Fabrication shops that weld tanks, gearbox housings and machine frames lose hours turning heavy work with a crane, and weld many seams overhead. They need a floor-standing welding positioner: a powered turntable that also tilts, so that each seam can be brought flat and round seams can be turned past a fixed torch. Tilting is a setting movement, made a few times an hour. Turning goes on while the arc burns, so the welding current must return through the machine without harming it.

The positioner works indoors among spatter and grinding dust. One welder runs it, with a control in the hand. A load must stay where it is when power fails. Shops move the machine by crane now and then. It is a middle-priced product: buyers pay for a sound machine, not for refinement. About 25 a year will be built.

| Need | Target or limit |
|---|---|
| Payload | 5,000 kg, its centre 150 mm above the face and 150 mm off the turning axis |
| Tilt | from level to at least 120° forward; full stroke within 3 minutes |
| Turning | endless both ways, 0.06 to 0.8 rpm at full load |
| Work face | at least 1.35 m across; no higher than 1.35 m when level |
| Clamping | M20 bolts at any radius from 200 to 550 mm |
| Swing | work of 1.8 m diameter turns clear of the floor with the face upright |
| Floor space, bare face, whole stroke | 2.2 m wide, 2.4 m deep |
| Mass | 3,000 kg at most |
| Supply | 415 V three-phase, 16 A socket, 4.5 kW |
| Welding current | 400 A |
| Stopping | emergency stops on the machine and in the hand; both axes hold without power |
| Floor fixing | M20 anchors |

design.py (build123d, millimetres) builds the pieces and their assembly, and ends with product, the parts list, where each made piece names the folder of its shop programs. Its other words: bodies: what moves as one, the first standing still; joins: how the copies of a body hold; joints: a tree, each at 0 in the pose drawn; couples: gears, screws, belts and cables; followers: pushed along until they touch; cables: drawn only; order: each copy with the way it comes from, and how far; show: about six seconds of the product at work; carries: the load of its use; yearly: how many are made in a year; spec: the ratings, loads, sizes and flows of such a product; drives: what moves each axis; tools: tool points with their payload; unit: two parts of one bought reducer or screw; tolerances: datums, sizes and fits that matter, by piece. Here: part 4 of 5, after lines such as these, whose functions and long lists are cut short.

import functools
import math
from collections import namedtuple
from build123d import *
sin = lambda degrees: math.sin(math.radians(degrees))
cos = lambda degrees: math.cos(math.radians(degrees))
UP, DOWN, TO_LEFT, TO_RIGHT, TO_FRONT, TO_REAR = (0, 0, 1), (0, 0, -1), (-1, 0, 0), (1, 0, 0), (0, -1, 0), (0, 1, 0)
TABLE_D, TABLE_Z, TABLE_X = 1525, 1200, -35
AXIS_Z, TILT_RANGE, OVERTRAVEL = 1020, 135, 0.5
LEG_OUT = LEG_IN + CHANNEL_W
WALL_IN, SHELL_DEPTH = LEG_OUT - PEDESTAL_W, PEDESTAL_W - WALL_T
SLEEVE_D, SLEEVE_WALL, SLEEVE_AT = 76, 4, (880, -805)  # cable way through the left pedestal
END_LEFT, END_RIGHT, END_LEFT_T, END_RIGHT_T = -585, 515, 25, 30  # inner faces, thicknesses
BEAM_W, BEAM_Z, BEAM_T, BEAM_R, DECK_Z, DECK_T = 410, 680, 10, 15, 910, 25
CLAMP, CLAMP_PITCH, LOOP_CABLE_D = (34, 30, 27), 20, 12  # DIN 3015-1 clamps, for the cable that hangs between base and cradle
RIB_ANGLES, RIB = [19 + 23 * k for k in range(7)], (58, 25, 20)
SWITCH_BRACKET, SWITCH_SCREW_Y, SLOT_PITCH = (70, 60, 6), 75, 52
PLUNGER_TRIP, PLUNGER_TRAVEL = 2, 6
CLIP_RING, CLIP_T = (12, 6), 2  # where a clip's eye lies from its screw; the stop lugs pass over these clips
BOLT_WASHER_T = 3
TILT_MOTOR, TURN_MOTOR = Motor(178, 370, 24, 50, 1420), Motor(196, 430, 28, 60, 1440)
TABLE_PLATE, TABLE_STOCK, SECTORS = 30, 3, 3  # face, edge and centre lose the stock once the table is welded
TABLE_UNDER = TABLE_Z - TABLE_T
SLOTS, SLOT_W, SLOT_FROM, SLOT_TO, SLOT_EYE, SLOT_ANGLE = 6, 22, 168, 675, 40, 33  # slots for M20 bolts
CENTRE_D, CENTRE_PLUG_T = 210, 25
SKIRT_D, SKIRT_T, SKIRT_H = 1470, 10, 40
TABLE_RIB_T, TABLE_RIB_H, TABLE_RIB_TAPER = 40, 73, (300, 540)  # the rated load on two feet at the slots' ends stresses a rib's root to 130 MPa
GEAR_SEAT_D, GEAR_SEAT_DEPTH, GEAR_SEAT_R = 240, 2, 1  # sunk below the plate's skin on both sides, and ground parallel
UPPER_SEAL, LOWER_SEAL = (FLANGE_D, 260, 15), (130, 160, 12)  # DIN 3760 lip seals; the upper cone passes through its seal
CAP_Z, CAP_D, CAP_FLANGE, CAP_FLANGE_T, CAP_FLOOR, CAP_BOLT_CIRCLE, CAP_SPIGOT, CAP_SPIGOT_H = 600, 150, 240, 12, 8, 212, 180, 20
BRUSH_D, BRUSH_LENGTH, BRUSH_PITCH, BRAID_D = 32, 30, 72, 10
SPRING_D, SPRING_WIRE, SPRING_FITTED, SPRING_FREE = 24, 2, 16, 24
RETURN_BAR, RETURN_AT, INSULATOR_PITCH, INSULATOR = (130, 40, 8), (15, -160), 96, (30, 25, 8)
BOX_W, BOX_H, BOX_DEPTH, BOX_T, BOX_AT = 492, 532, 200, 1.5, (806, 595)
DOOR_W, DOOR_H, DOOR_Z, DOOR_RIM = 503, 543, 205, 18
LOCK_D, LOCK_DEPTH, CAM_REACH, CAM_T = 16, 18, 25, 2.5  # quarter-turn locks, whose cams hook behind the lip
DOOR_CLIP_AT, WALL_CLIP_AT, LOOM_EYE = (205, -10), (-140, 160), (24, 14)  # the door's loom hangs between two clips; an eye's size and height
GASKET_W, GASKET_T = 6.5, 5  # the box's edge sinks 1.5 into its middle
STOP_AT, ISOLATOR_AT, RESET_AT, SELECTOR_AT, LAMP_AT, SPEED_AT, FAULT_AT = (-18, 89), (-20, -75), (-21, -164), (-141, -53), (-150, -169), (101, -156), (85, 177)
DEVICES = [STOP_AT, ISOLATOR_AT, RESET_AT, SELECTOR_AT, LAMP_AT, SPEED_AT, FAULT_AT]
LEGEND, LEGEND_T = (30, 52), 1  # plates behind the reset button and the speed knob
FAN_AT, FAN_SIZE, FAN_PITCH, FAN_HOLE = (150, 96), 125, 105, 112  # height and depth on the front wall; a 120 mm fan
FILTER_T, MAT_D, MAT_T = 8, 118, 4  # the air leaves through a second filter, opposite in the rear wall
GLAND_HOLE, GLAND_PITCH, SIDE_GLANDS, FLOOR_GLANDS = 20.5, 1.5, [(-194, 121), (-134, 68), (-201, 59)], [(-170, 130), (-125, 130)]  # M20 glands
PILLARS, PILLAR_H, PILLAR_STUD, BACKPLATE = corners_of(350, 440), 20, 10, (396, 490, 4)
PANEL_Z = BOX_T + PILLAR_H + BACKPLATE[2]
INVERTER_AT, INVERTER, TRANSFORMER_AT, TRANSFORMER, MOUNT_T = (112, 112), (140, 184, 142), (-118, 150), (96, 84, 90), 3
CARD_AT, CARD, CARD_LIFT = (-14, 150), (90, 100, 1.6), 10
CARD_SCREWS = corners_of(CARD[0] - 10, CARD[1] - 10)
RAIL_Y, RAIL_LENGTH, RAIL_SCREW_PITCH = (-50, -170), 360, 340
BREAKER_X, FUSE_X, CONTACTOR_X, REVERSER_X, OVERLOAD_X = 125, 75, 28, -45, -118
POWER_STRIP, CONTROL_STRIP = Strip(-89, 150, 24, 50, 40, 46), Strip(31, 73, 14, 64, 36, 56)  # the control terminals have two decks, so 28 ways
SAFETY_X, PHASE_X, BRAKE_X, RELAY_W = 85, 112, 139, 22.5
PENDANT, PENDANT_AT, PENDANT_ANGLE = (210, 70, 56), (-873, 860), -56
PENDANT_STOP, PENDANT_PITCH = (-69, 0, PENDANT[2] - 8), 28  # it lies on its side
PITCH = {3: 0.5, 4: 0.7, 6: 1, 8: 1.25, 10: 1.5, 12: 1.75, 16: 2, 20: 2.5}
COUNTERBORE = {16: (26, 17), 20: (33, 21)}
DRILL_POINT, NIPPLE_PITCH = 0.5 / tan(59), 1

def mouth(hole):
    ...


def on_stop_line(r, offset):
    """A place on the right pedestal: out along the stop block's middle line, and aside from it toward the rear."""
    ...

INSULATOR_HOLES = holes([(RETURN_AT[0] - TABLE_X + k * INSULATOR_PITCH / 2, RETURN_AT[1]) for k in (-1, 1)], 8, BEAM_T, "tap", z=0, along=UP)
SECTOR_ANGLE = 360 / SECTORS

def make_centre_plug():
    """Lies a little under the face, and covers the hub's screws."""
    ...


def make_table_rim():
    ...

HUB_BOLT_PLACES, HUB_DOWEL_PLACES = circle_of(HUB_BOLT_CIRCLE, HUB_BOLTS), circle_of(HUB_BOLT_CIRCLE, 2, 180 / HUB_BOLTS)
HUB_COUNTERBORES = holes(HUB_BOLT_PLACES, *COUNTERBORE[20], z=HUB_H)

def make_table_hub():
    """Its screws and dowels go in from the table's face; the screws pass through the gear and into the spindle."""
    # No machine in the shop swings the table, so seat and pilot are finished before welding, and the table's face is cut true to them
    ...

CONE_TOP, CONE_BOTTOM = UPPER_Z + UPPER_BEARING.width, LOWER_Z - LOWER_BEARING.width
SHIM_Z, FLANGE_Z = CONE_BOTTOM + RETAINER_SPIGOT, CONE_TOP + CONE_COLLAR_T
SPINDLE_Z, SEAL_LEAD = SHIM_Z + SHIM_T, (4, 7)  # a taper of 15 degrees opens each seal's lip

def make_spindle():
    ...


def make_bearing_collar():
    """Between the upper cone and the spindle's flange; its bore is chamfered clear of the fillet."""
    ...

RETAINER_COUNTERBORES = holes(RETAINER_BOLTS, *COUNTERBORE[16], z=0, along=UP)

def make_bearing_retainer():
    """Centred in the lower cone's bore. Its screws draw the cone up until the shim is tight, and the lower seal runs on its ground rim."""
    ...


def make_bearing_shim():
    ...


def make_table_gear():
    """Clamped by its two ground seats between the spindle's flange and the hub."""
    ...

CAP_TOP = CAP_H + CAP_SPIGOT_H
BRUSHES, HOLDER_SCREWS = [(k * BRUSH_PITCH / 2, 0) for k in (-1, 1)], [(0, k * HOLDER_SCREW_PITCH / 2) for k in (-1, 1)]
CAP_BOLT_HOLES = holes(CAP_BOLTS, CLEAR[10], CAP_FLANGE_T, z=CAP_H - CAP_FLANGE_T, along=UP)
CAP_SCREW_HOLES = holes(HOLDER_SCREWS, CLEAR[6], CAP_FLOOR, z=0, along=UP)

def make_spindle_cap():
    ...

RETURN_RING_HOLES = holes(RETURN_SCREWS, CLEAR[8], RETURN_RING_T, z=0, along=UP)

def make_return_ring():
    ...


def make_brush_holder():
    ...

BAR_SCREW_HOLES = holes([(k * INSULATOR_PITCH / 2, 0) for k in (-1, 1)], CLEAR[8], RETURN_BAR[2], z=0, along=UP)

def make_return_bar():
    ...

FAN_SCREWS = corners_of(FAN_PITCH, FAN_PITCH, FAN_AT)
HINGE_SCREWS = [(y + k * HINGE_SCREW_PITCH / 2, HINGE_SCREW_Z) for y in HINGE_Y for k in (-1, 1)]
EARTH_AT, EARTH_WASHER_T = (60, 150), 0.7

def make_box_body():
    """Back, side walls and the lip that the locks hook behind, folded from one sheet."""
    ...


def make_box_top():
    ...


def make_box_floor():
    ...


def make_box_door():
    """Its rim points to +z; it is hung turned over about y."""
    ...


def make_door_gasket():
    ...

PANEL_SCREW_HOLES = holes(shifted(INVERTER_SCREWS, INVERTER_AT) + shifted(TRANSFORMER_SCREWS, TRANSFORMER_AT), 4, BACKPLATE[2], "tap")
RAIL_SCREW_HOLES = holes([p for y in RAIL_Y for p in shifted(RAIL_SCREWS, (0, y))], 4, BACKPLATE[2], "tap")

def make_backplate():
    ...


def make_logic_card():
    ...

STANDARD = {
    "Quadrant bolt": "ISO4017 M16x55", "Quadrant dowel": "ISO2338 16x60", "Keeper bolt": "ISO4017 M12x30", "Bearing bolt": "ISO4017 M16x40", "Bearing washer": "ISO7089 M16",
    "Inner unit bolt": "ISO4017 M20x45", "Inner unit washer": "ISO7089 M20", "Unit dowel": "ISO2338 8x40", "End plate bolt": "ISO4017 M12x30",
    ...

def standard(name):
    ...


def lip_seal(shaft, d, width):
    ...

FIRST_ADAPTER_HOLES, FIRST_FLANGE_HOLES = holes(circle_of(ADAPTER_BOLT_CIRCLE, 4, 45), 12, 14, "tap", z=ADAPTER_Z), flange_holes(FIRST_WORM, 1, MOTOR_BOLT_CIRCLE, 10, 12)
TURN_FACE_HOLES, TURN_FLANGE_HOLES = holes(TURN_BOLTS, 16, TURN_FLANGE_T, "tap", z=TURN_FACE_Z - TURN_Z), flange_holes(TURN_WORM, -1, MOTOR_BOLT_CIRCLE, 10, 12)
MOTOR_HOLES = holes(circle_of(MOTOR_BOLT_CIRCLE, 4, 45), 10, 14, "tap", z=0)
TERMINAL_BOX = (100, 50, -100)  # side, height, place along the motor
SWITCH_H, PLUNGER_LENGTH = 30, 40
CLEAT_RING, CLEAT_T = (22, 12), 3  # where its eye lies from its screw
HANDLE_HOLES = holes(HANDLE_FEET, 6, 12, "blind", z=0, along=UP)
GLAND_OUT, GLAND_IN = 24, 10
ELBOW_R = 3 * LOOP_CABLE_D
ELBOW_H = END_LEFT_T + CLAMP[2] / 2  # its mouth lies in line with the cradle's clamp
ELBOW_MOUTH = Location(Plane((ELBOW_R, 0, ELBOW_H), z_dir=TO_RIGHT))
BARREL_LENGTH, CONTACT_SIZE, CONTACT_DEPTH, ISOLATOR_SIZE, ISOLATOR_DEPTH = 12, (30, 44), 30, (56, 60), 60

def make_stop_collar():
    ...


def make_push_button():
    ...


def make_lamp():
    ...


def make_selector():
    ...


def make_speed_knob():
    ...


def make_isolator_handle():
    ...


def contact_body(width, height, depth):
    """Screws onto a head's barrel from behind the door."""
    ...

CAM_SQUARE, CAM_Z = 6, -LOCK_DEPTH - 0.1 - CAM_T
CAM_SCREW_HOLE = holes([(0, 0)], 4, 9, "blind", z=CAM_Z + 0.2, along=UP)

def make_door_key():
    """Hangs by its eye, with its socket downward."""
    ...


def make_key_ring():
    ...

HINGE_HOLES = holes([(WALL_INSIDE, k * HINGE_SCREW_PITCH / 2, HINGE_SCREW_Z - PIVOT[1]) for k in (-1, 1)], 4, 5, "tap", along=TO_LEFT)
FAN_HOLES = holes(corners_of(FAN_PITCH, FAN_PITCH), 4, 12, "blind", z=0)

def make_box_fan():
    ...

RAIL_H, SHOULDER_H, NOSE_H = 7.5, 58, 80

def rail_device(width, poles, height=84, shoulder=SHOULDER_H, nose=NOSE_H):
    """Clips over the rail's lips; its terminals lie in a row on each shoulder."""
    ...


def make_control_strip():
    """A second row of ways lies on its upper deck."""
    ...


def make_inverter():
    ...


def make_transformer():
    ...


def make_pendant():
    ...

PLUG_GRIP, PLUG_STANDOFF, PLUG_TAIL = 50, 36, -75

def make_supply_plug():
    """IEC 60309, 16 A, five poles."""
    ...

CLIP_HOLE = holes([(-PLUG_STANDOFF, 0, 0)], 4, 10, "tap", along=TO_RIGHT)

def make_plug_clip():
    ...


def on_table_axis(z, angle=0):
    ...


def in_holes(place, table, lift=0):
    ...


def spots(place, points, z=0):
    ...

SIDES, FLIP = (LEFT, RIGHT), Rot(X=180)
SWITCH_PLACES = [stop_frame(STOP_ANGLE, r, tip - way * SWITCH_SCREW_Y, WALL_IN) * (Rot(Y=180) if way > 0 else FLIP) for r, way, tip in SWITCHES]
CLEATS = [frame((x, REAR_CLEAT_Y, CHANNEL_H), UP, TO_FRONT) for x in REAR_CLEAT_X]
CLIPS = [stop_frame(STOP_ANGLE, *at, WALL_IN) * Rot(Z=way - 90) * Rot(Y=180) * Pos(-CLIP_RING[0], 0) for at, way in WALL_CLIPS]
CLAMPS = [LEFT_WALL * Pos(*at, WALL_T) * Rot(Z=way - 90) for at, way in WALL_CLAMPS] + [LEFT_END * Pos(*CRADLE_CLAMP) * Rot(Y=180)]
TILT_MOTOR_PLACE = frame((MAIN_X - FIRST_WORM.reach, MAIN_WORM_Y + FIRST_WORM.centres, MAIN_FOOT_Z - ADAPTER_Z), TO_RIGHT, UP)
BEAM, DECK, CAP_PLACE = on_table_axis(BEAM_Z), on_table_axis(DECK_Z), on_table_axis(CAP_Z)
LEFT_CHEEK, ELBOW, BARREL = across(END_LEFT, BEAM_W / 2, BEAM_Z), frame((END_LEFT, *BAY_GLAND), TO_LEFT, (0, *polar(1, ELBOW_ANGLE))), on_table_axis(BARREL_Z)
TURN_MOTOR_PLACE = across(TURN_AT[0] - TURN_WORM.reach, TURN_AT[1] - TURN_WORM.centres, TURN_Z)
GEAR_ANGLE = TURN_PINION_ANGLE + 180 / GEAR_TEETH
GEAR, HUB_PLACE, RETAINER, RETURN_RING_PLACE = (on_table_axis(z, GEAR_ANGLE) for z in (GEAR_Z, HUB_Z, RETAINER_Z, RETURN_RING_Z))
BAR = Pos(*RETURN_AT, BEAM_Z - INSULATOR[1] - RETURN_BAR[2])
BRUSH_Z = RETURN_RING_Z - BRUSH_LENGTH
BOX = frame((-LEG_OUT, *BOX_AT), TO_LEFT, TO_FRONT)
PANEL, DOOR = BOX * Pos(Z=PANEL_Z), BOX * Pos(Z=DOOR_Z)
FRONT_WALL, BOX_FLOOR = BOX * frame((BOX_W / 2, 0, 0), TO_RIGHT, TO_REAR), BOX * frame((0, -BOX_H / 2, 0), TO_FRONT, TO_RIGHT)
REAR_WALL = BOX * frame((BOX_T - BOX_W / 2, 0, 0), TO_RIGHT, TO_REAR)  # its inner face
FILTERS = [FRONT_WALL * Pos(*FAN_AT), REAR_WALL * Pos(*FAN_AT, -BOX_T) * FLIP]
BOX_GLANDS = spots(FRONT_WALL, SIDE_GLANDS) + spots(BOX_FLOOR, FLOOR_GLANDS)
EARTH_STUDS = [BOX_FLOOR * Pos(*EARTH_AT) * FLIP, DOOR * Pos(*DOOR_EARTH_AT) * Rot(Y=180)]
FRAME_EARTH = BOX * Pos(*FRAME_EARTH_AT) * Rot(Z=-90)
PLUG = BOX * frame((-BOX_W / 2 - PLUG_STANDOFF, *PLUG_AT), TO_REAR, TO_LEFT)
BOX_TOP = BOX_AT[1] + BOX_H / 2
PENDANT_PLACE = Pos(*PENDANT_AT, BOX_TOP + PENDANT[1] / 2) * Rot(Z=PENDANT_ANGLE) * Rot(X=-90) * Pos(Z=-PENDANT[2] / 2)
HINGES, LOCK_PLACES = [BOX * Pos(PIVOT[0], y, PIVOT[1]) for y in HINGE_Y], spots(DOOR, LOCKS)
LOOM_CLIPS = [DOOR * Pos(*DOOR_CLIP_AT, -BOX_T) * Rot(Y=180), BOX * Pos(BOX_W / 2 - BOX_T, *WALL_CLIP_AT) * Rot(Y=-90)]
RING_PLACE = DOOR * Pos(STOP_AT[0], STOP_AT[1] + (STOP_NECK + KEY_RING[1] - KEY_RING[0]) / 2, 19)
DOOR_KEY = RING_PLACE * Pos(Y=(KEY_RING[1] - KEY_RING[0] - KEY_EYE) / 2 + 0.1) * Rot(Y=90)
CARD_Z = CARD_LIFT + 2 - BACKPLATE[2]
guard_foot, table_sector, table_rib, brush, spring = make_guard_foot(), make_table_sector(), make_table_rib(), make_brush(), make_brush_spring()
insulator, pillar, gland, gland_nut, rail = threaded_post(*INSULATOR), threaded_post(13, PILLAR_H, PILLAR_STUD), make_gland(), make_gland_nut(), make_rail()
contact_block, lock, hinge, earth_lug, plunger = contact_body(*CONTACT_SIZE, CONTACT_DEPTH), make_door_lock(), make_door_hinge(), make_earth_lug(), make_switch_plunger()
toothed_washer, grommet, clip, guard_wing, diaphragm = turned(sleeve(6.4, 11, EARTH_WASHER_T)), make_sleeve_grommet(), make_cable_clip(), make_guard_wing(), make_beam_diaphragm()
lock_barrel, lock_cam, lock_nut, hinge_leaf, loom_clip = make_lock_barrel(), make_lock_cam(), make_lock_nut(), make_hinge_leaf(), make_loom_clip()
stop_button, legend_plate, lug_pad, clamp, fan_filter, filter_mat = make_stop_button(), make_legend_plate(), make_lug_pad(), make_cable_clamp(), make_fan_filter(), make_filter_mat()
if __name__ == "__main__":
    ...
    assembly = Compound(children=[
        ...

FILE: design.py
        CAP_PLACE * Pos(Z=CAP_TOP) * FLIP * lip_seal(*LOWER_SEAL),  # Lower seal-1
        on_table_axis(SPINDLE_Z, GEAR_ANGLE) * make_spindle(),  # Spindle-1
        on_table_axis(CONE_TOP) * make_bearing_collar(),  # Bearing collar-1
        on_table_axis(SHIM_Z, GEAR_ANGLE) * make_bearing_shim(),  # Bearing shim-1
        RETAINER * make_bearing_retainer(),  # Bearing retainer-1
        *[place * standard("Retainer screw") for place in in_holes(RETAINER, RETAINER_COUNTERBORES, -COUNTERBORE[16][1])],  # Retainer screw
        GEAR * make_table_gear(),  # Table gear-1
        HUB_PLACE * make_table_hub(),  # Table hub-1
        *[place * standard("Hub screw") for place in in_holes(HUB_PLACE, HUB_COUNTERBORES, -COUNTERBORE[20][1])],  # Hub screw
        *[place * standard("Hub dowel") for place in spots(GEAR, HUB_DOWEL_PLACES, GEAR_SEAT_DEPTH)],  # Hub dowel
        *[on_table_axis(TABLE_UNDER, SLOT_ANGLE + k * SECTOR_ANGLE) * table_sector for k in range(SECTORS)],  # Table sector
        on_table_axis(TABLE_UNDER - SKIRT_H) * make_table_rim(),  # Table rim-1
        *[on_table_axis(TABLE_UNDER, SLOT_ANGLE + 360 * (k + 0.5) / SLOTS) * Pos(Y=TABLE_RIB_T / 2) * Rot(X=90) * table_rib for k in range(SLOTS)],  # Table rib
        on_table_axis(TABLE_UNDER) * make_centre_plug(),  # Centre plug-1
        on_table_axis(TABLE_UNDER + CENTRE_PLUG_T) * standard("Plug screw"),  # Plug screw-1

        RETURN_RING_PLACE * make_return_ring(),  # Return ring-1
        *[place * standard("Ring screw") for place in in_holes(RETURN_RING_PLACE, RETURN_RING_HOLES)],  # Ring screw
        CAP_PLACE * make_spindle_cap(),  # Spindle cap-1
        *[place * standard("Cap bolt") for place in in_holes(CAP_PLACE, CAP_BOLT_HOLES)],  # Cap bolt
        CAP_PLACE * Pos(Z=CAP_FLOOR) * make_brush_holder(),  # Brush holder-1
        *[place * standard("Holder screw") for place in in_holes(CAP_PLACE, CAP_SCREW_HOLES)],  # Holder screw
        *[place * spring for place in spots(on_table_axis(BRUSH_Z - SPRING_FITTED), BRUSHES)],  # Brush spring
        *[place * brush for place in spots(on_table_axis(BRUSH_Z), BRUSHES)],  # Brush
        *[place * insulator for place in in_holes(BEAM, INSULATOR_HOLES)],  # Insulator
        BAR * make_return_bar(),  # Return bar-1
        *[place * standard("Bar screw") for place in in_holes(BAR, BAR_SCREW_HOLES)],  # Bar screw
        BAR * FLIP * standard("Return washer"),  # Return washer-1
        BAR * FLIP * Pos(Z=BOLT_WASHER_T) * standard("Return bolt"),  # Return bolt-1
        BAR * Pos(Z=RETURN_BAR[2]) * standard("Return nut"),  # Return nut-1

        BOX * make_box_body(),  # Box body-1
        BOX_FLOOR * make_box_floor(),  # Box floor-1
        BOX_FLOOR * Pos(Z=BOX_T - BOX_H) * make_box_top(),  # Box top-1
        DOOR * Rot(Y=180) * make_box_door(),  # Box door-1
        DOOR * Pos(Z=-BOX_T - GASKET_T) * make_door_gasket(),  # Door gasket-1
        *[place * hinge for place in HINGES],  # Door hinge
        *[place * hinge_leaf for place in HINGES],  # Hinge leaf
        *[place * standard("Hinge screw") for place in spots(FRONT_WALL, HINGE_SCREWS)],  # Hinge screw
        *[place * lock for place in LOCK_PLACES],  # Door lock
        *[place * lock_barrel for place in LOCK_PLACES],  # Lock barrel
        *[place * Pos(Z=-BOX_T) * FLIP * lock_nut for place in LOCK_PLACES],  # Lock nut
        *[place * lock_cam for place in LOCK_PLACES],  # Lock cam

        *[place * Pos(Z=CAM_Z) * FLIP * standard("Cam screw") for place in LOCK_PLACES],  # Cam screw
        *[place * loom_clip for place in LOOM_CLIPS],  # Loom clip
        *[place * pillar for place in spots(BOX, PILLARS, BOX_T)],  # Pillar
        PANEL * Pos(Z=-BACKPLATE[2]) * make_backplate(),  # Backplate-1
        *[place * standard("Backplate screw") for place in spots(PANEL, PILLARS)],  # Backplate screw
        PANEL * Pos(*INVERTER_AT) * make_inverter(),  # Inverter-1
        PANEL * Pos(*TRANSFORMER_AT) * make_transformer(),  # Transformer-1
        *[place * standard("Panel screw") for place in in_holes(PANEL, PANEL_SCREW_HOLES, MOUNT_T - BACKPLATE[2])],  # Panel screw
        *[place * standard("Card standoff") for place in spots(PANEL * Pos(*CARD_AT), CARD_SCREWS, -BACKPLATE[2])],  # Card standoff
        PANEL * Pos(*CARD_AT, CARD_Z) * make_logic_card(),  # Logic card-1
        *[place * standard("Card screw") for place in spots(PANEL * Pos(*CARD_AT), CARD_SCREWS, CARD_Z + CARD[2])],  # Card screw
        *[PANEL * Pos(0, y) * rail for y in RAIL_Y],  # Rail
        *[place * standard("Rail screw") for place in in_holes(PANEL, RAIL_SCREW_HOLES, 1 - BACKPLATE[2])],  # Rail screw
        PANEL * Pos(BREAKER_X, RAIL_Y[0]) * rail_device(54, 3),  # Breaker-1
        PANEL * Pos(FUSE_X, RAIL_Y[0]) * rail_device(36, 2),  # Control breaker-1
        PANEL * Pos(CONTACTOR_X, RAIL_Y[0]) * rail_device(45, 4),  # Main contactor-1
        PANEL * Pos(REVERSER_X, RAIL_Y[0]) * rail_device(90, 8),  # Tilt contactors-1
        PANEL * Pos(OVERLOAD_X, RAIL_Y[0]) * rail_device(45, 4),  # Overload relay-1
        PANEL * Pos(POWER_STRIP.x, RAIL_Y[1]) * rail_device(*POWER_STRIP[1:]),  # Terminal strip-1
        PANEL * Pos(CONTROL_STRIP.x, RAIL_Y[1]) * make_control_strip(),  # Control strip-1
        PANEL * Pos(SAFETY_X, RAIL_Y[1]) * rail_device(RELAY_W, 3),  # Safety relay-1
        PANEL * Pos(PHASE_X, RAIL_Y[1]) * rail_device(RELAY_W, 3),  # Phase relay-1
        PANEL * Pos(BRAKE_X, RAIL_Y[1]) * rail_device(RELAY_W, 3),  # Brake contactor-1
        DOOR * Pos(*STOP_AT) * make_stop_collar(),  # Stop collar-1
        *[place * stop_button for place in (DOOR * Pos(*STOP_AT, 1), PENDANT_PLACE * Pos(*PENDANT_STOP))],  # Stop button
        RING_PLACE * make_key_ring(),  # Key ring-1
        DOOR_KEY * make_door_key(),  # Door key-1
        *[place * legend_plate for place in spots(DOOR, [RESET_AT, SPEED_AT])],  # Legend plate
        DOOR * Pos(*ISOLATOR_AT) * make_isolator_handle(),  # Isolator handle-1
        DOOR * Pos(*ISOLATOR_AT, -BOX_T) * contact_body(*ISOLATOR_SIZE, ISOLATOR_DEPTH),  # Isolator switch-1
        DOOR * Pos(*RESET_AT, LEGEND_T) * make_push_button(),  # Reset button-1
        DOOR * Pos(*SELECTOR_AT) * make_selector(),  # Selector-1
        DOOR * Pos(*LAMP_AT) * make_lamp(),  # Supply lamp-1
        DOOR * Pos(*FAULT_AT) * make_lamp(),  # Fault lamp-1
        DOOR * Pos(*SPEED_AT, LEGEND_T) * make_speed_knob(),  # Speed knob-1
        *[place * contact_block for place in spots(DOOR, [at for at in DEVICES if at != ISOLATOR_AT], -BOX_T)],  # Contact block
        FRONT_WALL * Pos(*FAN_AT, -BOX_T) * make_box_fan(),  # Box fan-1
        *[place * fan_filter for place in FILTERS],  # Fan filter
        *[place * filter_mat for place in FILTERS],  # Filter mat
        *[hole * standard("Fan screw") for place in FILTERS for hole in in_holes(place, FAN_HOLES, FILTER_T)],  # Fan screw
        *[place * standard("Filter nut") for place in spots(REAR_WALL, FAN_SCREWS)],  # Filter nut
        *[place * gland for place in BOX_GLANDS],  # Gland
        *[place * Pos(Z=-BOX_T) * FLIP * gland_nut for place in BOX_GLANDS],  # Gland nut
        *[place * standard("Earth stud") for place in EARTH_STUDS],  # Earth stud
        *[place * Pos(Z=BOX_T) * earth_lug for place in [*EARTH_STUDS, FRAME_EARTH]],  # Earth lug
        *[place * Pos(Z=BOX_T + 1) * toothed_washer for place in [*EARTH_STUDS, FRAME_EARTH]],  # Earth washer
        *[place * Pos(Z=BOX_T + 1 + EARTH_WASHER_T) * standard("Earth nut") for place in EARTH_STUDS],  # Earth nut
        FRAME_EARTH * Pos(Z=BOX_T + 1 + EARTH_WASHER_T) * standard("Earth screw"),  # Earth screw-1
        PLUG * make_plug_clip(),  # Plug clip-1
        PLUG * mouth(CLIP_HOLE[0]) * Pos(Z=BOX_T) * standard("Clip screw"),  # Clip screw-1
        PLUG * make_supply_plug(),  # Supply plug-1
        PENDANT_PLACE * make_pendant(),  # Pendant-1
    ])

# ---------------------------------------------------------------- cables


def spot(place, x=0, y=0, z=0):
    return tuple((place * Pos(x, y, z)).position)


def cable(d, finish, *runs):
    """Runs of (body, points). A point may bring its own direction; the others follow their neighbours."""
    stations = [(body, *(p if len(p) == 2 else (p, None))) for body, points in runs for p in points]
    through = []
    for k, (body, point, way) in enumerate(stations):
        before, here, after = (Vector(stations[min(max(i, 0), len(stations) - 1)][1]) for i in (k - 1, k, k + 1))
        way = Vector(way) if way else sum((leg.normalized() for leg in (here - before, after - here) if leg.length), Vector()).normalized()
        through.append([body, [round(v, 1) for v in point], [round(v, 3) for v in way]])
    return {"d": d, "finish": finish, "through": through}


def through_gland(place, out=True):
    """Two stations along a gland's bore, outward or inward."""
    way = tuple(Plane(place).z_dir * (1 if out else -1))
    return [(spot(place, z=z), way) for z in (-GLAND_IN - 4, GLAND_OUT + 4)[::1 if out else -1]]


def through_cleat(place, way, aside=0):
    return (spot(place, CLEAT_RING[0] + aside, 0, CLEAT_RING[1]), way)


def through_clamp(place, way=1):
    return [(spot(place, 0, way * k * CLAMP[1] / 2, CLAMP[2] / 2), tuple(Plane(place).y_dir * way)) for k in (-1, 1)]


def into_elbow():
    bend = [(spot(ELBOW, ELBOW_R * (1 - cos(angle)), 0, ELBOW_H - ELBOW_R * (1 - sin(angle))), tuple(Plane(ELBOW * Rot(Y=angle)).z_dir * -1)) for angle in (90, 45, 0)]
    return [(spot(ELBOW * ELBOW_MOUTH, z=GLAND_OUT), bend[0][1]), *bend, (spot(ELBOW, z=-GLAND_IN - 4), TO_RIGHT)]


def through_clip(place):
    return (spot(place, CLIP_RING[0], 0, CLIP_RING[1]), tuple(Plane(place).y_dir))


def in_box(*points):
    return [spot(BOX, *p) for p in points]


def terminal(x, row, end, shoulder=SHOULDER_H, offset=32):
    return (x, RAIL_Y[row] + end * offset, PANEL_Z + shoulder)


FIELD, INSIDE = -1, 1  # the two ends of a way: the cables from outside land on the lower one


def on_strip(strip, way, end):
    """An end of a way. The ways are counted from the rear wall, and the lower deck first."""
    deck, k = divmod(way - 1, strip.terminals)
    return terminal(strip.x + ((k + 0.5) / strip.terminals - 0.5) * strip.width, 1, end, (strip.shoulder, strip.nose)[deck], 0.38 * strip.height / (1 + deck))


power, control = functools.partial(on_strip, POWER_STRIP), functools.partial(on_strip, CONTROL_STRIP)


def beside(device, way, size=CONTACT_SIZE, depth=CONTACT_DEPTH / 2):
    """A terminal on that side of a block behind the door, and the way that its wire leaves."""
    (x, y), (dx, dy) = device, way
    return (spot(BOX, x + dx * size[0] / 2, y + dy * size[1] / 2, DOOR_Z - BOX_T - depth), (0, -dx, dy))


def leaving(point, way=TO_LEFT):
    return (spot(BOX, *point), way)


def wire(d, finish, start, end, level, ways=(TO_LEFT, TO_RIGHT)):
    """From one terminal in the box to another, across at that depth from the back."""
    middle = ((start[0] + end[0]) / 2, (start[1] + end[1]) / 2, level)
    return cable(d, finish, ("base", [leaving(start, ways[0]), *in_box(middle), leaving(end, ways[1])]))


def on_door(d, finish, start, points, end):
    return cable(d, finish, ("door", [start, *in_box(*points), (end[0], tuple(-v for v in end[1]))]))


def loom(d, finish, lane, door_run, box_run):
    """From the door to the backplate. It hangs beside the hinges in a slack bow between two clips: 190 of cable, where the door takes 165 when it is wide open."""
    dx, dz = (k * (LOOM_EYE[0] - 4.4 - d) / 2 * cos(45) for k in lane)
    door_eye = (DOOR_CLIP_AT[0] + dx, DOOR_CLIP_AT[1], DOOR_Z - BOX_T - LOOM_EYE[1] + dz)
    wall_eye = (BOX_W / 2 - BOX_T - LOOM_EYE[1] + dx, WALL_CLIP_AT[0], WALL_CLIP_AT[1] + dz)
    bow, turn = (160 + dx, (door_eye[1] + wall_eye[1]) / 2, 150 + dz), (198, wall_eye[1] - 34 - dx, wall_eye[2])
    return cable(d, finish, ("door", [*door_run, leaving(door_eye, DOWN)]), ("base", [leaving(bow, DOWN), leaving(wall_eye, DOWN), leaving(turn, TO_REAR), *box_run]))


def in_sleeve(dy, dz):
    return [((x, SLEEVE_AT[0] + dy, AXIS_Z + SLEEVE_AT[1] + dz), TO_RIGHT) for x in (-LEG_OUT - 15, 15 - WALL_IN)]


def coil(k):
    """One turn of the pendant's lead, which leans against the pedestal."""
    lift = 9 * k
    return [(-968 - 5 * k, 850, BOX_TOP + 13 + lift), (-965 - 5 * k, 1005 + 6 * k, BOX_TOP + 22 + lift), (-868, 985 + 8 * k, BOX_TOP + 92 + lift),
            (-797, 870 + 35 * (k == 2) * 2, BOX_TOP + (128, 143, 198)[k]), (-797, 772 - 9 * k, BOX_TOP + 92 + lift), (-885, 728 - 9 * k, BOX_TOP + 14 + lift)]


GREY, BLACK, RED_WIRE, BRAID, EARTH = "#a9a9ad rubber", "black rubber", "red rubber", "copper", "#9ab52c rubber"
CARD_FACE = PANEL_Z + CARD_Z + CARD[2]
CARD_TERMINALS = {"supply": (-28, -32), "pendant": (8, -32), "inverter": (0, 32), "enable": (-35, -3)}
card = lambda name: (CARD_AT[0] + CARD_TERMINALS[name][0], CARD_AT[1] + CARD_TERMINALS[name][1], CARD_FACE + 12)
inverter = lambda x: (INVERTER_AT[0] + x, INVERTER_AT[1] + 15 - INVERTER[1] / 2, PANEL_Z + 105)
transformer = lambda x: (TRANSFORMER_AT[0] + x, TRANSFORMER_AT[1], PANEL_Z + TRANSFORMER[2])
motor_box = lambda place, motor, side: spot(place, motor.d / 2 + TERMINAL_BOX[1] / 2, 0, TERMINAL_BOX[2] + side * TERMINAL_BOX[0] / 2)
switch_tail = lambda place, y=-32: spot(place, 0, y, SWITCH_BRACKET[2] + SWITCH_H / 2)
along_switch = lambda place, way: tuple(Plane(place).y_dir * way)
on_right_wall = lambda r, offset, x=WALL_IN - CLIP_RING[1]: (x, on_stop_line(r, offset)[0], AXIS_Z + on_stop_line(r, offset)[1])
earth_tag = lambda place: (spot(place, 20, 0, BOX_T + 2.5), tuple(Plane(place).x_dir))
backward = lambda station: (station[0], tuple(-v for v in station[1]))
IN, OUT = TO_RIGHT, TO_LEFT
WALL_LANE, CRADLE_LANE = CLAMP[2] / 2 - WALL_IN, END_LEFT - ELBOW_H

# Supply rails
#   415 V three-phase, 16 A: plug > supply lead (5 x 2.5 mm2) > covered terminals > isolator > breaker > main contactor > inverter, brake contactor and tilt contactors
#   230 V, 0.3 A and 24 V AC, 3 A: control breaker > transformer > its fuses > safety relay, contactor coils, lamps, box fan (24 V), rotation motor's fan (230 V)
#   24 V DC, 35 mA: the inverter's control output > fuse on the logic card
#   Protective earth: supply lead > the strip's earth terminals, which grip the rail and so the backplate > box, door, frame, and both motors
#   Welding return, 500 A: table > spindle > return ring > two brushes > sleeved braids > return bar, insulated from the frame
# Loads and inputs
#   Tilt motor (3.5 A, 20 A at start) and its brake: tilt contactors > overload relay > terminal strip > tilt cable (7 x 1.5 mm2)
#   Rotation motor (4.9 A, 7.4 A peak) and its fan: inverter > terminal strip > rotation cable (4 x 1.5 mm2 screened, and two pairs)
#     Between base and cradle 760 of it hang free from two clamps, which part to 705 at full tilt. The loop hangs by the wall, and the run to the elbow lies 28 aside from it, by the end plate
#   Rotation brake (415 V, 0.2 A): brake contactor > terminal strip > rotation cable; the inverter's brake output lifts it only while the motor has torque
#   Tilt coils: 24 V > phase relay > overload relay's contact 95-96 > pendant's up or down, while held > that direction's limit switch > coil.
#     The phase relay watches the breaker's output, so on a socket of the wrong phase order the cradle doesn't move
#   Limit switches: switch cable (4 x 0.75 mm2), looped on through a two-hole gland
#   Pendant: pendant lead (12 x 0.5 mm2); forward, reverse and stop go to the logic card
#   Emergency stops, on the door and on the pendant: two opening contacts each, in series in the safety relay's two channels.
#     The relay holds itself, and comes on only when the reset button is pressed and let go while the main contactor's mirror contact is shut.
#     Its three contacts feed the main contactor's coil, the inverter's safe torque off, and the logic card's enable: a stop cuts both drives and sets both brakes
#   Logic card's enable: in series with the inverter's ready contact; a stop or a trip drops the card's relays, so no reset starts the table
#   Speed knob (10 k), jog selector and fault lamp: the inverter's control terminals
# Terminals: each of the 36 cores from outside has a way of its own
#   Terminal strip, 415 V and 230 V: 1-3 rotation motor, 4 its earth, 5-6 its brake, 7-8 its fan; 9-11 tilt motor, 12 its earth, 13-14 its brake, 15 spare core;
#     16-18 supply, 19 its unused neutral, 20 its earth; earths of 21 the box and door, 22 the frame, 23 the rotation cable's screen, 24 the transformer's 0 V
#   Control strip, 24 V: pendant 1-4 emergency stop, 5-7 tilt, 8-11 rotation, 12 spare core; 15-18 limit switches; 19-22 24 V and 23-26 0 V, each bridged; 13, 14, 27 and 28 free
CABLES = [
    cable(12, GREY, ("base", [(spot(PLUG, z=PLUG_TAIL), DOWN), (-895, 1080, 330), (-915, 950, 175), (-885, 770, 140), (-835, 585, 245), (-812, 520, 450), (-810, 520, 730), (-806, 550, 875),
                              (-797, 700, 932), (-793, 900, 932), (-806, 1062, 868), (-812, 1075, 620), (-840, 1068, 330), (-915, 930, 222), (-912, 760, 185), (-905, 600, 250), (-901, 492, 355),
                              *through_gland(BOX_GLANDS[0], False), *in_box((150, -200, 135), (-10, -205, 135)), leaving(power(17, FIELD), IN)])),
    cable(9, BLACK, ("base", [leaving(control(7, FIELD)), *in_box((55, -222, 96), (130, -230, 80), (190, -206, 62)), *through_gland(BOX_GLANDS[2]), (-815, 440, 450), (-803, 398, 600), (-835, 415, 735), (-900, 480, 845), (-915, 640, 880),
                              (-915, 740, BOX_TOP + 6), *coil(0), *coil(1), *coil(2)[:4], (-860, 1010, BOX_TOP + 130), (-935, 1035, BOX_TOP + 62), (-962, 995, BOX_TOP + 32),
                              (spot(PENDANT_PLACE, -PENDANT[0] / 2 - 22, 0, PENDANT[2] / 2), (cos(PENDANT_ANGLE), sin(PENDANT_ANGLE), 0))])),
    cable(7, GREY, ("base", [leaving(control(17, FIELD)), *in_box((45, -182, 116), (140, -176, 116), (190, -145, 82)), *through_gland(BOX_GLANDS[1]), (-850, 500, 420), (-862, 540, 310), (-875, 700, 225), (-850, 840, 205), *in_sleeve(-16, -10),
                             (-625, 930, 185), (-610, 1150, 165), through_cleat(CLEATS[0], TO_RIGHT, -6), through_cleat(CLEATS[1], TO_RIGHT, -6), through_cleat(CLEATS[2], TO_RIGHT, -6),
                             (625, 1200, 230), ((645, 1110, 400), (0, -0.3, 0.95)), (655, 1010, 610), (658, 965, 810), through_clip(CLIPS[0]), through_clip(CLIPS[1]),
                             on_right_wall(430, 150, WALL_IN - 15), (switch_tail(SWITCH_PLACES[1]), along_switch(SWITCH_PLACES[1], 1))])),
    cable(7, GREY, ("base", [(switch_tail(SWITCH_PLACES[1]), along_switch(SWITCH_PLACES[1], -1)), on_right_wall(380, 135, WALL_IN - 8), through_clip(CLIPS[2]), on_right_wall(222, 70), through_clip(CLIPS[3]),
                             on_right_wall(205, -90), on_right_wall(240, -125, WALL_IN - 12), (switch_tail(SWITCH_PLACES[0]), along_switch(SWITCH_PLACES[0], 1))])),
    cable(12, GREY, ("base", [leaving(power(10, FIELD)), *in_box((-116, -205, 118)), *through_gland(BOX_GLANDS[4]), (-880, 905, 215), *in_sleeve(12, -12),
                              (-600, 950, 180), (-610, 1130, 158), through_cleat(CLEATS[0], TO_RIGHT, 3.5), through_cleat(CLEATS[1], TO_RIGHT, 3.5), (-70, 1150, 190), (-71, 950, 350),
                              (motor_box(TILT_MOTOR_PLACE, TILT_MOTOR, -1), TO_RIGHT)])),
    cable(LOOP_CABLE_D, GREY, ("base", [leaving(power(2, FIELD)), *in_box((-163, -205, 118)), *through_gland(BOX_GLANDS[3]), (-885, 930, 235), *in_sleeve(0, 14), ((-590, 830, 275), (0, -0.7, 0.7)),
                                        *through_clamp(CLAMPS[0]), (WALL_LANE, 735, 800), *through_clamp(CLAMPS[1]),
                                        ((WALL_LANE, 472, 840), (0, -0.3, -0.95)), ((WALL_LANE, 428, 712), (0, -0.55, -0.83)), ((WALL_LANE + 6, 320, 641), TO_FRONT)]),
          ("cradle", [*through_clamp(CLAMPS[2]), ((CRADLE_LANE, 275, 1005), TO_REAR), *into_elbow(), (-430, 445, 835), (motor_box(TURN_MOTOR_PLACE, TURN_MOTOR, -1), TO_RIGHT)])),
    *[cable(BRAID_D, BRAID, ("cradle", [((TABLE_X + x, 0, BRUSH_Z), DOWN), ((TABLE_X + x, 0, CAP_Z - 2), DOWN), ((TABLE_X + 2 * x, 18, CAP_Z - 28), (math.copysign(1, x), 0, 0)),
                                        (TABLE_X + 3 * x, -12, CAP_Z + 8), (TABLE_X + 2 * x + 22, -92, CAP_Z + 36),
                                        ((RETURN_AT[0] + hole.at[0], RETURN_AT[1] + 7, BEAM_Z - INSULATOR[1] - RETURN_BAR[2] - BRAID_D / 2), TO_FRONT)]))
      for (x, _), hole in zip(BRUSHES, BAR_SCREW_HOLES)],
    loom(7, BLACK, (-1, -1), [beside((ISOLATOR_AT[0] + 15, ISOLATOR_AT[1]), (0, 1), ISOLATOR_SIZE, 18), *in_box((40, -5, 185), (165, 14, 185))],
         [*in_box((130, -135, 140), (-20, -135, 136)), leaving(power(17, INSIDE), IN)]),
    loom(7, BLACK, (1, -1), [beside((ISOLATOR_AT[0] - 15, ISOLATOR_AT[1]), (0, 1), ISOLATOR_SIZE, 18), *in_box((20, 8, 185), (170, 24, 185))],
         [*in_box((172, -135, 132), (150, -50, 126)), leaving(terminal(BREAKER_X, 0, 1), IN)]),
    loom(6, RED_WIRE, (-1, 1), [beside(STOP_AT, (0, -1), depth=10), *in_box((25, 30, 194), (165, 16, 194))], [*in_box((120, -150, 132)), leaving(terminal(SAFETY_X, 1, 1), IN)]),
    loom(4, GREY, (1, 1), [beside(FAULT_AT, (0, -1), depth=10), *in_box((120, 95, 194), (190, 35, 194))], [*in_box((182, -120, 120), (125, -25, 134)), leaving(inverter(0), UP)]),
    on_door(4, RED_WIRE, beside(STOP_AT, (-1, 0)), [(-72, 40, 190), (-72, -120, 190)], beside(RESET_AT, (-1, 0))),
    on_door(4, RED_WIRE, beside(RESET_AT, (0, -1)), [(-60, -205, 190), (-100, -180, 190)], beside(LAMP_AT, (1, 0))),
    on_door(4, GREY, beside(SELECTOR_AT, (0, -1), depth=6), [(-95, -118, 198), (30, -126, 198)], beside(SPEED_AT, (-1, 0), depth=6)),
    on_door(4, GREY, beside(SPEED_AT, (0, 1), depth=4), [(80, -20, 200), (40, 135, 200)], beside(FAULT_AT, (-1, 0), depth=4)),
    wire(7, BLACK, terminal(BREAKER_X, 0, -1), terminal(CONTACTOR_X + 6, 0, -1), 125),
    wire(4, BLACK, terminal(BREAKER_X + 18, 0, 1), terminal(FUSE_X + 9, 0, 1), 108),
    wire(7, BLACK, terminal(CONTACTOR_X + 6, 0, 1), inverter(-45), 108, (OUT, UP)),
    wire(6, BLACK, terminal(CONTACTOR_X - 6, 0, 1), terminal(REVERSER_X + 6, 0, 1), 112),
    wire(6, BLACK, terminal(REVERSER_X - 17, 0, 1), terminal(OVERLOAD_X + 6, 0, 1), 112),
    wire(6, BLACK, terminal(OVERLOAD_X + 6, 0, -1), power(10, INSIDE), 108),
    wire(4, BLACK, terminal(REVERSER_X - 28, 0, -1), power(13, INSIDE), 104),
    cable(7, BLACK, ("base", [leaving(inverter(45), DOWN), *in_box((90, -70, 128), (-110, -124, 128)), leaving(power(2, INSIDE), IN)])),
    wire(4, BLACK, terminal(FUSE_X - 9, 0, 1), transformer(25), 150),
    wire(4, RED_WIRE, control(22, INSIDE), terminal(SAFETY_X - 7.5, 1, 1), 106),
    wire(4, RED_WIRE, control(3, INSIDE), terminal(SAFETY_X, 1, 1), 116),
    wire(4, RED_WIRE, terminal(SAFETY_X + 7.5, 1, 1), terminal(CONTACTOR_X + 17, 0, -1), 112),
    cable(4, GREY, ("base", [leaving(terminal(SAFETY_X - 7.5, 1, -1)), *in_box((60, -160, 124), (25, -40, 128)), leaving(inverter(-20), UP)])),
    cable(4, GREY, ("base", [leaving(card("enable")), *in_box((-10, 140, 110)), leaving((INVERTER_AT[0] - INVERTER[0] / 2, 135, 140), TO_FRONT)])),
    wire(4, BLACK, terminal(BREAKER_X + 18, 0, -1), terminal(PHASE_X, 1, 1), 110),
    cable(4, RED_WIRE, ("base", [leaving(terminal(PHASE_X, 1, -1)), *in_box((60, -210, 116), (-100, -125, 116)), leaving(terminal(OVERLOAD_X - 17, 0, -1), IN)])),
    wire(4, RED_WIRE, terminal(OVERLOAD_X + 17, 0, -1), control(5, INSIDE), 104),
    cable(4, BLACK, ("base", [leaving(terminal(CONTACTOR_X + 17, 0, 1)), *in_box((70, -35, 116), (120, -105, 116)), leaving(terminal(BRAKE_X - 7.5, 1, 1), IN)])),
    wire(4, RED_WIRE, inverter(60), terminal(BRAKE_X + 7.5, 1, 1), 122, (DOWN, IN)),
    cable(4, BLACK, ("base", [leaving(terminal(BRAKE_X, 1, -1)), *in_box((105, -186, 125), (-90, -164, 118)), leaving(power(5, INSIDE), IN)])),
    cable(4, BLACK, ("base", [leaving(transformer(0)), *in_box((-125, 90, 135), (-128, -100, 128)), leaving(power(7, INSIDE), IN)])),
    cable(4, RED_WIRE, ("base", [leaving(transformer(-25)), *in_box((-125, 100, 138), (-65, -10, 128), (5, -118, 120)), leaving(control(19, INSIDE), IN)])),
    wire(4, RED_WIRE, control(16, INSIDE), terminal(REVERSER_X - 6, 0, -1), 112),
    cable(4, RED_WIRE, ("base", [leaving(control(21, INSIDE)), *in_box((65, -150, 122), (160, -128, 122), (215, -20, 105)), leaving((BOX_W / 2 - BOX_T - 12, FAN_AT[0] - 60, FAN_AT[1]), UP)])),
    cable(5, GREY, ("base", [leaving(card("pendant")), *in_box((-5, 60, 112), (5, -60, 122)), leaving(control(9, INSIDE), IN)])),
    cable(4, GREY, ("base", [leaving(card("supply")), *in_box((-10, 105, 100)), leaving((INVERTER_AT[0] - INVERTER[0] / 2, 95, 125), TO_FRONT)])),
    cable(4, GREY, ("base", [leaving(card("inverter")), *in_box((5, 165, 105)), leaving((INVERTER_AT[0] - INVERTER[0] / 2, 150, 125), TO_FRONT)])),
    cable(4, EARTH, ("base", [earth_tag(FRAME_EARTH), *in_box((208, -120, 45), (140, -108, 58), (0, -114, 90)), leaving(power(22, INSIDE), IN)])),
    cable(4, EARTH, ("base", [earth_tag(EARTH_STUDS[0]), *in_box((105, -240, 125), (-10, -222, 104)), leaving(power(21, FIELD), IN)])),
    cable(4, EARTH, ("door", [earth_tag(EARTH_STUDS[1])]), ("base", [*in_box((95, -200, 182), (140, -218, 160), (205, -238, 168), (140, -252, 152)), backward(earth_tag(EARTH_STUDS[0]))])),
]

# ---------------------------------------------------------------- product


def every(name, last, first=1):
    return [f"{name}-{k}" for k in range(first, last + 1)]


def one(*names):
    return [f"{name}-1" for name in names]


def made(material, finish, *names):
    return {name: {"folder": name.lower().replace(" ", "_"), "material": material, "finish": finish} for name in names}


def bought(name, finish, material, grams, threads=None):
    return {"bought": name, "finish": finish, "material": material, "grams": grams, **({"threads": threads} if threads else {})}


def thread(male, d, start, end, pitch=None):
    return [{"male": male, "d": d, "pitch": pitch or PITCH[d], "from": [0, 0, start], "to": [0, 0, end]}]


def tapped(table):
    return [{"male": False, "d": h.d, "pitch": PITCH[h.d], "from": list(h.at), "to": list(Vector(h.at) + Vector(h.along) * h.depth)} for h in table]


def joined(kind, copies, *others):
    return [[copy, other, kind] for copy in ([copies] if isinstance(copies, str) else copies) for other in others]


def paired(kind, copies, others):
    return [[copy, other, kind] for copy, other in zip(copies, others)]


def put(copies, way, travel):
    return {"put": [copies] if isinstance(copies, str) else copies, "from": list(way), "travel": travel}


def bring(copies, *moves):
    """Along several straight moves, listed from its place outward."""
    return {"put": [copies] if isinstance(copies, str) else copies, "path": [list(move) for move in moves]}


def group(name, *steps):
    return {"group": name, "steps": [{"put": [step]} if isinstance(step, str) else step for step in steps]}


def hinge_joint(name, on, moves, at, axis, **more):
    return {"name": name, "type": "hinge", "on": on, "moves": moves, "at": list(at), "axis": list(axis), **more}


def plunger_joint(name, moves, place, pressed):
    return {"name": name, "type": "slide", "on": "base", "moves": moves, "at": list(spot(place)), "axis": list(Plane(place).z_dir), "range": [pressed - PLUNGER_TRAVEL, pressed]}


S235, S355, C45, ALLOY, DC01, STEEL = "mild steel S235", "structural steel S355", "steel C45", "alloy steel 42CrMo4", "steel DC01", "steel"
GREEN, CREAM, TABLE_FACE, PLASTIC = "#6c9645 paint", "#dcd6c8 paint", "#8f786c oiled steel", "PA6"
MAIN_NAME = "shaft-mounted worm gear reducer size 185, 60:1, self-locking, 4200 Nm, steel hollow shaft 80 with two keyways, torque arm with slotted eye, oil bath"
FIRST_NAME = "worm gear reducer size 90, 25:1, 340 Nm, with friction torque limiter set to 200 Nm, hollow shaft 35, oil bath"
TURN_NAME = "helical-worm gear reducer size 130, 240:1, 1500 Nm, shaft 70 m6, spigot 180, long flange neck, oil bath"
TILT_MOTOR_NAME = "three-phase brake motor IEC 90L, 415 V 1.5 kW, 1420 rpm, spring brake 20 Nm"
TURN_MOTOR_NAME = "three-phase brake motor IEC 100L, 415 V 2.2 kW, 1440 rpm, spring brake 20 Nm, with 230 V forced fan"
UNIT_NAME, INNER_NAME, PENDANT_NAME = "flange bearing unit UCF211", "flange bearing unit UCF216", "pendant station with five buttons and two opening contacts for an emergency stop, 24 V"
HINGE_NAME, LOCK_NAME = "enclosure hinge, 180 degrees, one leaf to weld on", "quarter-turn lock M16, double bit, with friction ring"
UPPER_NAME, LOWER_NAME = "taper roller bearing 32030 X, 150 x 225 x 48", "taper roller bearing 32022 X, 110 x 170 x 38"
SWITCH_NAME = "limit switch EN 50047, sprung plunger, 240 V 3 A"
HEAD_THREAD, BLOCK_THREAD = thread(True, 22, 0, -BARREL_LENGTH, 1), thread(False, 22, 0, -BARREL_LENGTH, 1)
post_threads = lambda height, stud: thread(True, 8, 0, -stud) + thread(False, 8, height, height - 12)

PIECES = {
    **made(S235, GREEN, "Leg cap", "Leg stiffener", "Front member", "Rear member", "Bearer", "Drive bearer", "Left shell", "Right shell", "Left wall", "Right wall",
           "Foot gusset", "Lifting lug", "Cable sleeve", "Rear housing", "Stop block", "Switch bracket", "Drive wall", "Drive foot", "Cradle beam", "Cradle deck", "Left cheek", "Right cheek",
           "Guard bracket", "Pin keeper", "Quadrant rib", "Rim end block", "Stop lug", "Guard ring", "Guard wing", "Guard plate", "Pinion hood", "Hood floor", "Hood lid", "Tilt guard", "Guard foot",
           "Table rim", "Cover rest", "Shaft end plate", "Beam diaphragm", "Guard floor", "Lug pad"),
    **made(S355, GREEN, "Left leg", "Right leg", "Trunnion boss", "Left end plate", "Right end plate", "Left cradle boss", "Right cradle boss", "Spindle housing", "Quadrant web", "Table hub", "Spindle cap",
           "Table rib", "Arm pin"),
    **made(ALLOY, GREEN, "Quadrant rim"),  # from plate bought quenched and tempered, welded on with preheat
    **made(DC01, GREEN, "Drive cover", "Motor cover"),
    **made(DC01, CREAM, "Box body", "Box top", "Box floor", "Box door"),
    **made(S355, TABLE_FACE, "Table sector", "Centre plug"),
    **made(C45, "blackened steel", "Left pin", "Right pin", "Reducer spacer"),
    **made(C45, STEEL, "Spindle", "Table gear", "Bearing collar"),
    **made(ALLOY, STEEL, "Pinion shaft", "Tilt pinion", "Rotation pinion", "Bearing retainer"),  # from bar bought quenched and tempered
    **made(S235, STEEL, "Bearing shim"),
    **made("phosphor bronze", "bronze", "Trunnion bush", "Thrust washer", "Arm bush"),
    **made("copper", "copper", "Return ring", "Return bar"),
    **made("aluminium 5052-H32", "#e3cfb8 paint", "Load chart", "Rating plate", "Return tag"),
    **made("phenolic laminate", "#5a3620 plastic", "Brush holder"),
    **made("stainless steel 304", "stainless steel", "Brush spring"),
    **made("foam", "black foam", "Door gasket"),
    **made(S235, "zinc steel", "Backplate"),
    **made("FR4", "green plastic", "Logic card"),
    **made(S235, GREEN, "Drive tie"),
    **{name: {"bought": size} for name, size in STANDARD.items()},
    **{name: {"bought": STANDARD[name], "finish": finish} for name, finish in (("Quadrant bolt", GREEN), ("Guard screw", GREEN), ("Hinge screw", CREAM), ("Fan screw", "blackened steel"), ("Jig plug", "blackened steel"),
                                                                                   ("Plug screw", TABLE_FACE))},
    "Pinion key": bought("parallel key DIN 6885 A 20 x 12 x 70", STEEL, C45, 124),
    "Reducer key": bought("parallel key DIN 6885 A 22 x 14 x 180", STEEL, C45, 424),
    "Bearing unit housing": bought(UNIT_NAME, GREEN, "cast iron", 2400),
    "Bearing unit insert": bought(UNIT_NAME, STEEL, "bearing steel 100Cr6", 1000),
    "Inner unit housing": bought(INNER_NAME, GREEN, "cast iron", 4500),
    "Inner unit insert": bought(INNER_NAME, STEEL, "bearing steel 100Cr6", 2800),
    "Main reducer case": bought(MAIN_NAME, GREEN, "cast iron", 118000),
    "Main reducer hub": bought(MAIN_NAME, STEEL, C45, 24500),
    "Main reducer wheel": bought(MAIN_NAME, "bronze", "phosphor bronze", 14300),
    "Main reducer worm": bought(MAIN_NAME, STEEL, "case-hardening steel 16MnCr5", 8000),
    "Arm washer": bought("thick washer DIN 6340 for M20, 21 x 50 x 6", "blackened steel", C45, 76),

    "First reducer case": bought(FIRST_NAME, GREEN, "cast iron", 19000, tapped(FIRST_ADAPTER_HOLES)),
    "First reducer wheel": bought(FIRST_NAME, "bronze", "phosphor bronze", 5000),
    "First reducer worm": bought(FIRST_NAME, STEEL, "case-hardening steel 16MnCr5", 1100),
    "Tilt motor stator": bought(TILT_MOTOR_NAME, GREEN, "cast iron", 23000, tapped(MOTOR_HOLES)),
    "Tilt motor rotor": bought(TILT_MOTOR_NAME, STEEL, C45, 8000),
    "Rotation reducer case": bought(TURN_NAME, GREEN, "cast iron", 62000, tapped(TURN_FACE_HOLES)),
    "Rotation reducer wheel": bought(TURN_NAME, STEEL, ALLOY, 23000),
    "Rotation reducer worm": bought(TURN_NAME, STEEL, "case-hardening steel 16MnCr5", 3000),
    "Rotation motor stator": bought(TURN_MOTOR_NAME, GREEN, "cast iron", 33000, tapped(MOTOR_HOLES)),
    "Rotation motor rotor": bought(TURN_MOTOR_NAME, STEEL, C45, 10000),
    "Upper bearing cup": bought(UPPER_NAME, STEEL, "bearing steel 100Cr6", 1900),
    "Upper bearing cone": bought(UPPER_NAME, STEEL, "bearing steel 100Cr6", 4500),
    "Lower bearing cup": bought(LOWER_NAME, STEEL, "bearing steel 100Cr6", 900),
    "Lower bearing cone": bought(LOWER_NAME, STEEL, "bearing steel 100Cr6", 2150),
    "Upper seal": bought("lip seal DIN 3760 230 x 260 x 15", BLACK, "rubber NBR", 240),
    "Lower seal": bought("lip seal DIN 3760 130 x 160 x 12", BLACK, "rubber FKM", 130),
    "Brush": bought("copper-graphite brush 32 x 30 with sleeved braid, 250 A", "#6b4a3a plastic", "copper", 130),  # sintered from copper and graphite
    "Insulator": bought("stand-off insulator M8, 30 x 25, with brass inserts", "#7a2a1c plastic", "bakelite", 45, post_threads(*INSULATOR[1:])),
    "Grease nipple": bought("grease nipple DIN 71412 A M8 x 1", "zinc steel", S235, 5, thread(True, 8, 0, -6, NIPPLE_PITCH)),
    "Limit switch": bought(SWITCH_NAME, "#c0281e plastic", PLASTIC, 75),
    "Switch plunger": bought(SWITCH_NAME, STEEL, "stainless steel 303", 15),
    "Cable cleat": bought("cable clip 20 mm", "black plastic", PLASTIC, 4),
    "Cable clamp": bought("cable clamp DIN 3015-1, 12 mm, in two ribbed halves", "black plastic", "PP", 20),
    "Cable clip": bought("cable clip 8 mm", "black plastic", PLASTIC, 2),
    "Loom clip": bought("self-adhesive cable clip 20 mm", "black plastic", PLASTIC, 4),
    "Cover handle": bought("bow handle, 120 centres, M6", "chrome", S235, 145, tapped(HANDLE_HOLES)),
    "Sleeve grommet": bought("open grommet for a 68 mm bore", BLACK, "rubber NBR", 15),
    "Gland": bought("cable gland M20 x 1.5", "#77787a plastic", PLASTIC, 10, thread(True, 20, 0, -GLAND_IN, GLAND_PITCH)),
    "Elbow gland": bought("swept elbow cable gland M20 x 1.5, 90 degrees, swivelling", "#77787a plastic", PLASTIC, 20, thread(True, 20, 0, -GLAND_IN, GLAND_PITCH)),
    "Gland nut": bought("gland locknut M20 x 1.5", "#77787a plastic", PLASTIC, 2, thread(False, 20, 0, 6, GLAND_PITCH)),
    "Pillar": bought("hexagon pillar M8 x 20, male and female", "zinc steel", S235, 22, post_threads(PILLAR_H, PILLAR_STUD)),
    "Door hinge": bought(HINGE_NAME, CREAM, S235, 45, tapped(HINGE_HOLES)),
    "Hinge leaf": bought(HINGE_NAME, CREAM, S235, 10),
    "Door lock": bought(LOCK_NAME, "blackened steel", "zinc", 22, thread(True, LOCK_D, 0, -LOCK_DEPTH, 1)),
    "Lock barrel": bought(LOCK_NAME, "blackened steel", "zinc", 11, tapped(CAM_SCREW_HOLE)),
    "Lock nut": bought("thin nut M16 x 1 for a quarter-turn lock", "zinc steel", S235, 5, thread(False, LOCK_D, 0, 4, 1)),
    "Lock cam": bought("cranked cam 25 for a quarter-turn lock", "zinc steel", S235, 11),
    "Door key": bought("double-bit key", "zinc steel", "zinc", 28),
    "Key ring": bought("split key ring 36, wire 1.5", "zinc steel", "spring steel", 2),
    "Inverter": bought("vector inverter 415 V 2.2 kW 5.5 A, with safe torque off, ready and brake contacts", "#3a3d40 plastic", "PC-ABS V0", 2100),
    "Transformer": bought("control transformer 415 V to 230 V and 24 V, 160 VA, with output fuses T0.4 A and T3.15 A", "#55585a paint", "electrical steel M400-50A", 3000),
    "Rail": bought("top hat rail EN 60715 35 x 7.5, 360 long", "zinc steel", "galvanised steel DX51D", 125),
    "Breaker": bought("circuit breaker 3-pole 415 V D16 A", "#e4e4e0 plastic", "PA6-GF30 V0", 360),
    "Control breaker": bought("circuit breaker 2-pole 415 V C2 A", "#e4e4e0 plastic", "PA6-GF30 V0", 240),
    "Main contactor": bought("contactor 3-pole 25 A with mirror contact, coil 24 V AC", "#4a4d50 plastic", "PA6-GF30 V0", 370),
    "Tilt contactors": bought("interlocked reversing contactor pair 9 A, coils 24 V AC", "#4a4d50 plastic", "PA6-GF30 V0", 690),
    "Overload relay": bought("thermal overload relay 2.5 to 4 A, with opening contact 95-96", "#4a4d50 plastic", "PA6-GF30 V0", 200),
    "Safety relay": bought("emergency stop relay 24 V AC, two channels, monitored reset, three safety contacts 6 A", "#e8b81c plastic", "PA6-GF30 V0", 190),
    "Phase relay": bought("phase sequence and phase failure relay 415 V, contact 5 A", "#e4e4e0 plastic", "PA6-GF30 V0", 110),
    "Brake contactor": bought("slim contactor 2-pole 415 V 6 A, coil 24 V AC", "#4a4d50 plastic", "PA6-GF30 V0", 140),
    "Terminal strip": bought("terminal strip, 24 ways of which 7 are earth terminals, 4 mm2, 32 A", "#a8a49a plastic", "PA6 V0", 280),
    "Control strip": bought("terminal strip of 14 double-deck terminals, 28 ways, 2.5 mm2, 24 A", "#a8a49a plastic", "PA6 V0", 190),
    "Stop collar": bought("emergency stop legend disc 60", "#e8b81c plastic", "ABS", 3),
    "Legend plate": bought("legend plate 30 x 52 for 22 mm heads", "#3a3634 plastic", "ABS", 1),
    "Stop button": bought("emergency stop mushroom head 22 mm, latching", "#c0281e plastic", PLASTIC, 45, HEAD_THREAD),
    "Isolator handle": bought("lockable isolator handle 22 mm with shroud", "#f0980c plastic", PLASTIC, 90, HEAD_THREAD),
    "Isolator switch": bought("isolator switch 3-pole 415 V 25 A", "#77787a plastic", "PA6-GF30 V0", 160, BLOCK_THREAD),
    "Reset button": bought("push button head 22 mm", "#12603c plastic", PLASTIC, 20, HEAD_THREAD),
    "Selector": bought("selector switch head 22 mm", "black plastic", PLASTIC, 25, HEAD_THREAD),
    "Supply lamp": bought("pilot lamp 22 mm 24 V", "#a8402e plastic", "PC", 18, HEAD_THREAD),
    "Fault lamp": bought("pilot lamp 22 mm 24 V, smoked", "#3a3634 plastic", "PC", 18, HEAD_THREAD),
    "Speed knob": bought("ten-turn potentiometer 10 k, 22 mm", "chrome", PLASTIC, 40, HEAD_THREAD),
    "Contact block": bought("contact and terminal block for 22 mm heads, 240 V 3 A", "#3a3d40 plastic", "PA6-GF30 V0", 25, BLOCK_THREAD),
    "Box fan": bought("fan 120 x 25, 24 V 12 W", "black plastic", "PBT-GF30 V0", 330, tapped(FAN_HOLES)),
    "Fan filter": bought("fan filter guard 120", "black plastic", "ABS", 50),
    "Filter mat": bought("filter mat G3 on steel gauze, for a 120 fan filter", "black foam", "foam", 8),
    "Earth washer": bought("toothed lock washer DIN 6798 A M6", "zinc steel", "spring steel", 0.3),
    "Earth lug": bought("ring terminal M6, 4 mm2", "brass", "brass C260", 2),
    "Plug clip": bought("spring clip for a 50 mm plug", "black plastic", PLASTIC, 15, tapped(CLIP_HOLE)),
    "Supply plug": bought("plug IEC 60309 415 V 16 A, five poles", "#c0281e plastic", PLASTIC, 170),
    "Pendant": bought(PENDANT_NAME, "#ecc61e plastic", "PP", 560,
                      [{"male": False, "d": 22, "pitch": 1, "from": list(PENDANT_STOP), "to": [*PENDANT_STOP[:2], PENDANT_STOP[2] - BARREL_LENGTH]}]),
}

RIBS, TABLE_TOP = every("Quadrant rib", 2 * len(RIB_ANGLES)), every("Table sector", SECTORS)
DOOR_HEADS, RELAYS = one("Stop button", "Isolator handle", "Reset button", "Selector", "Supply lamp", "Fault lamp", "Speed knob"), one("Safety relay", "Phase relay", "Brake contactor")
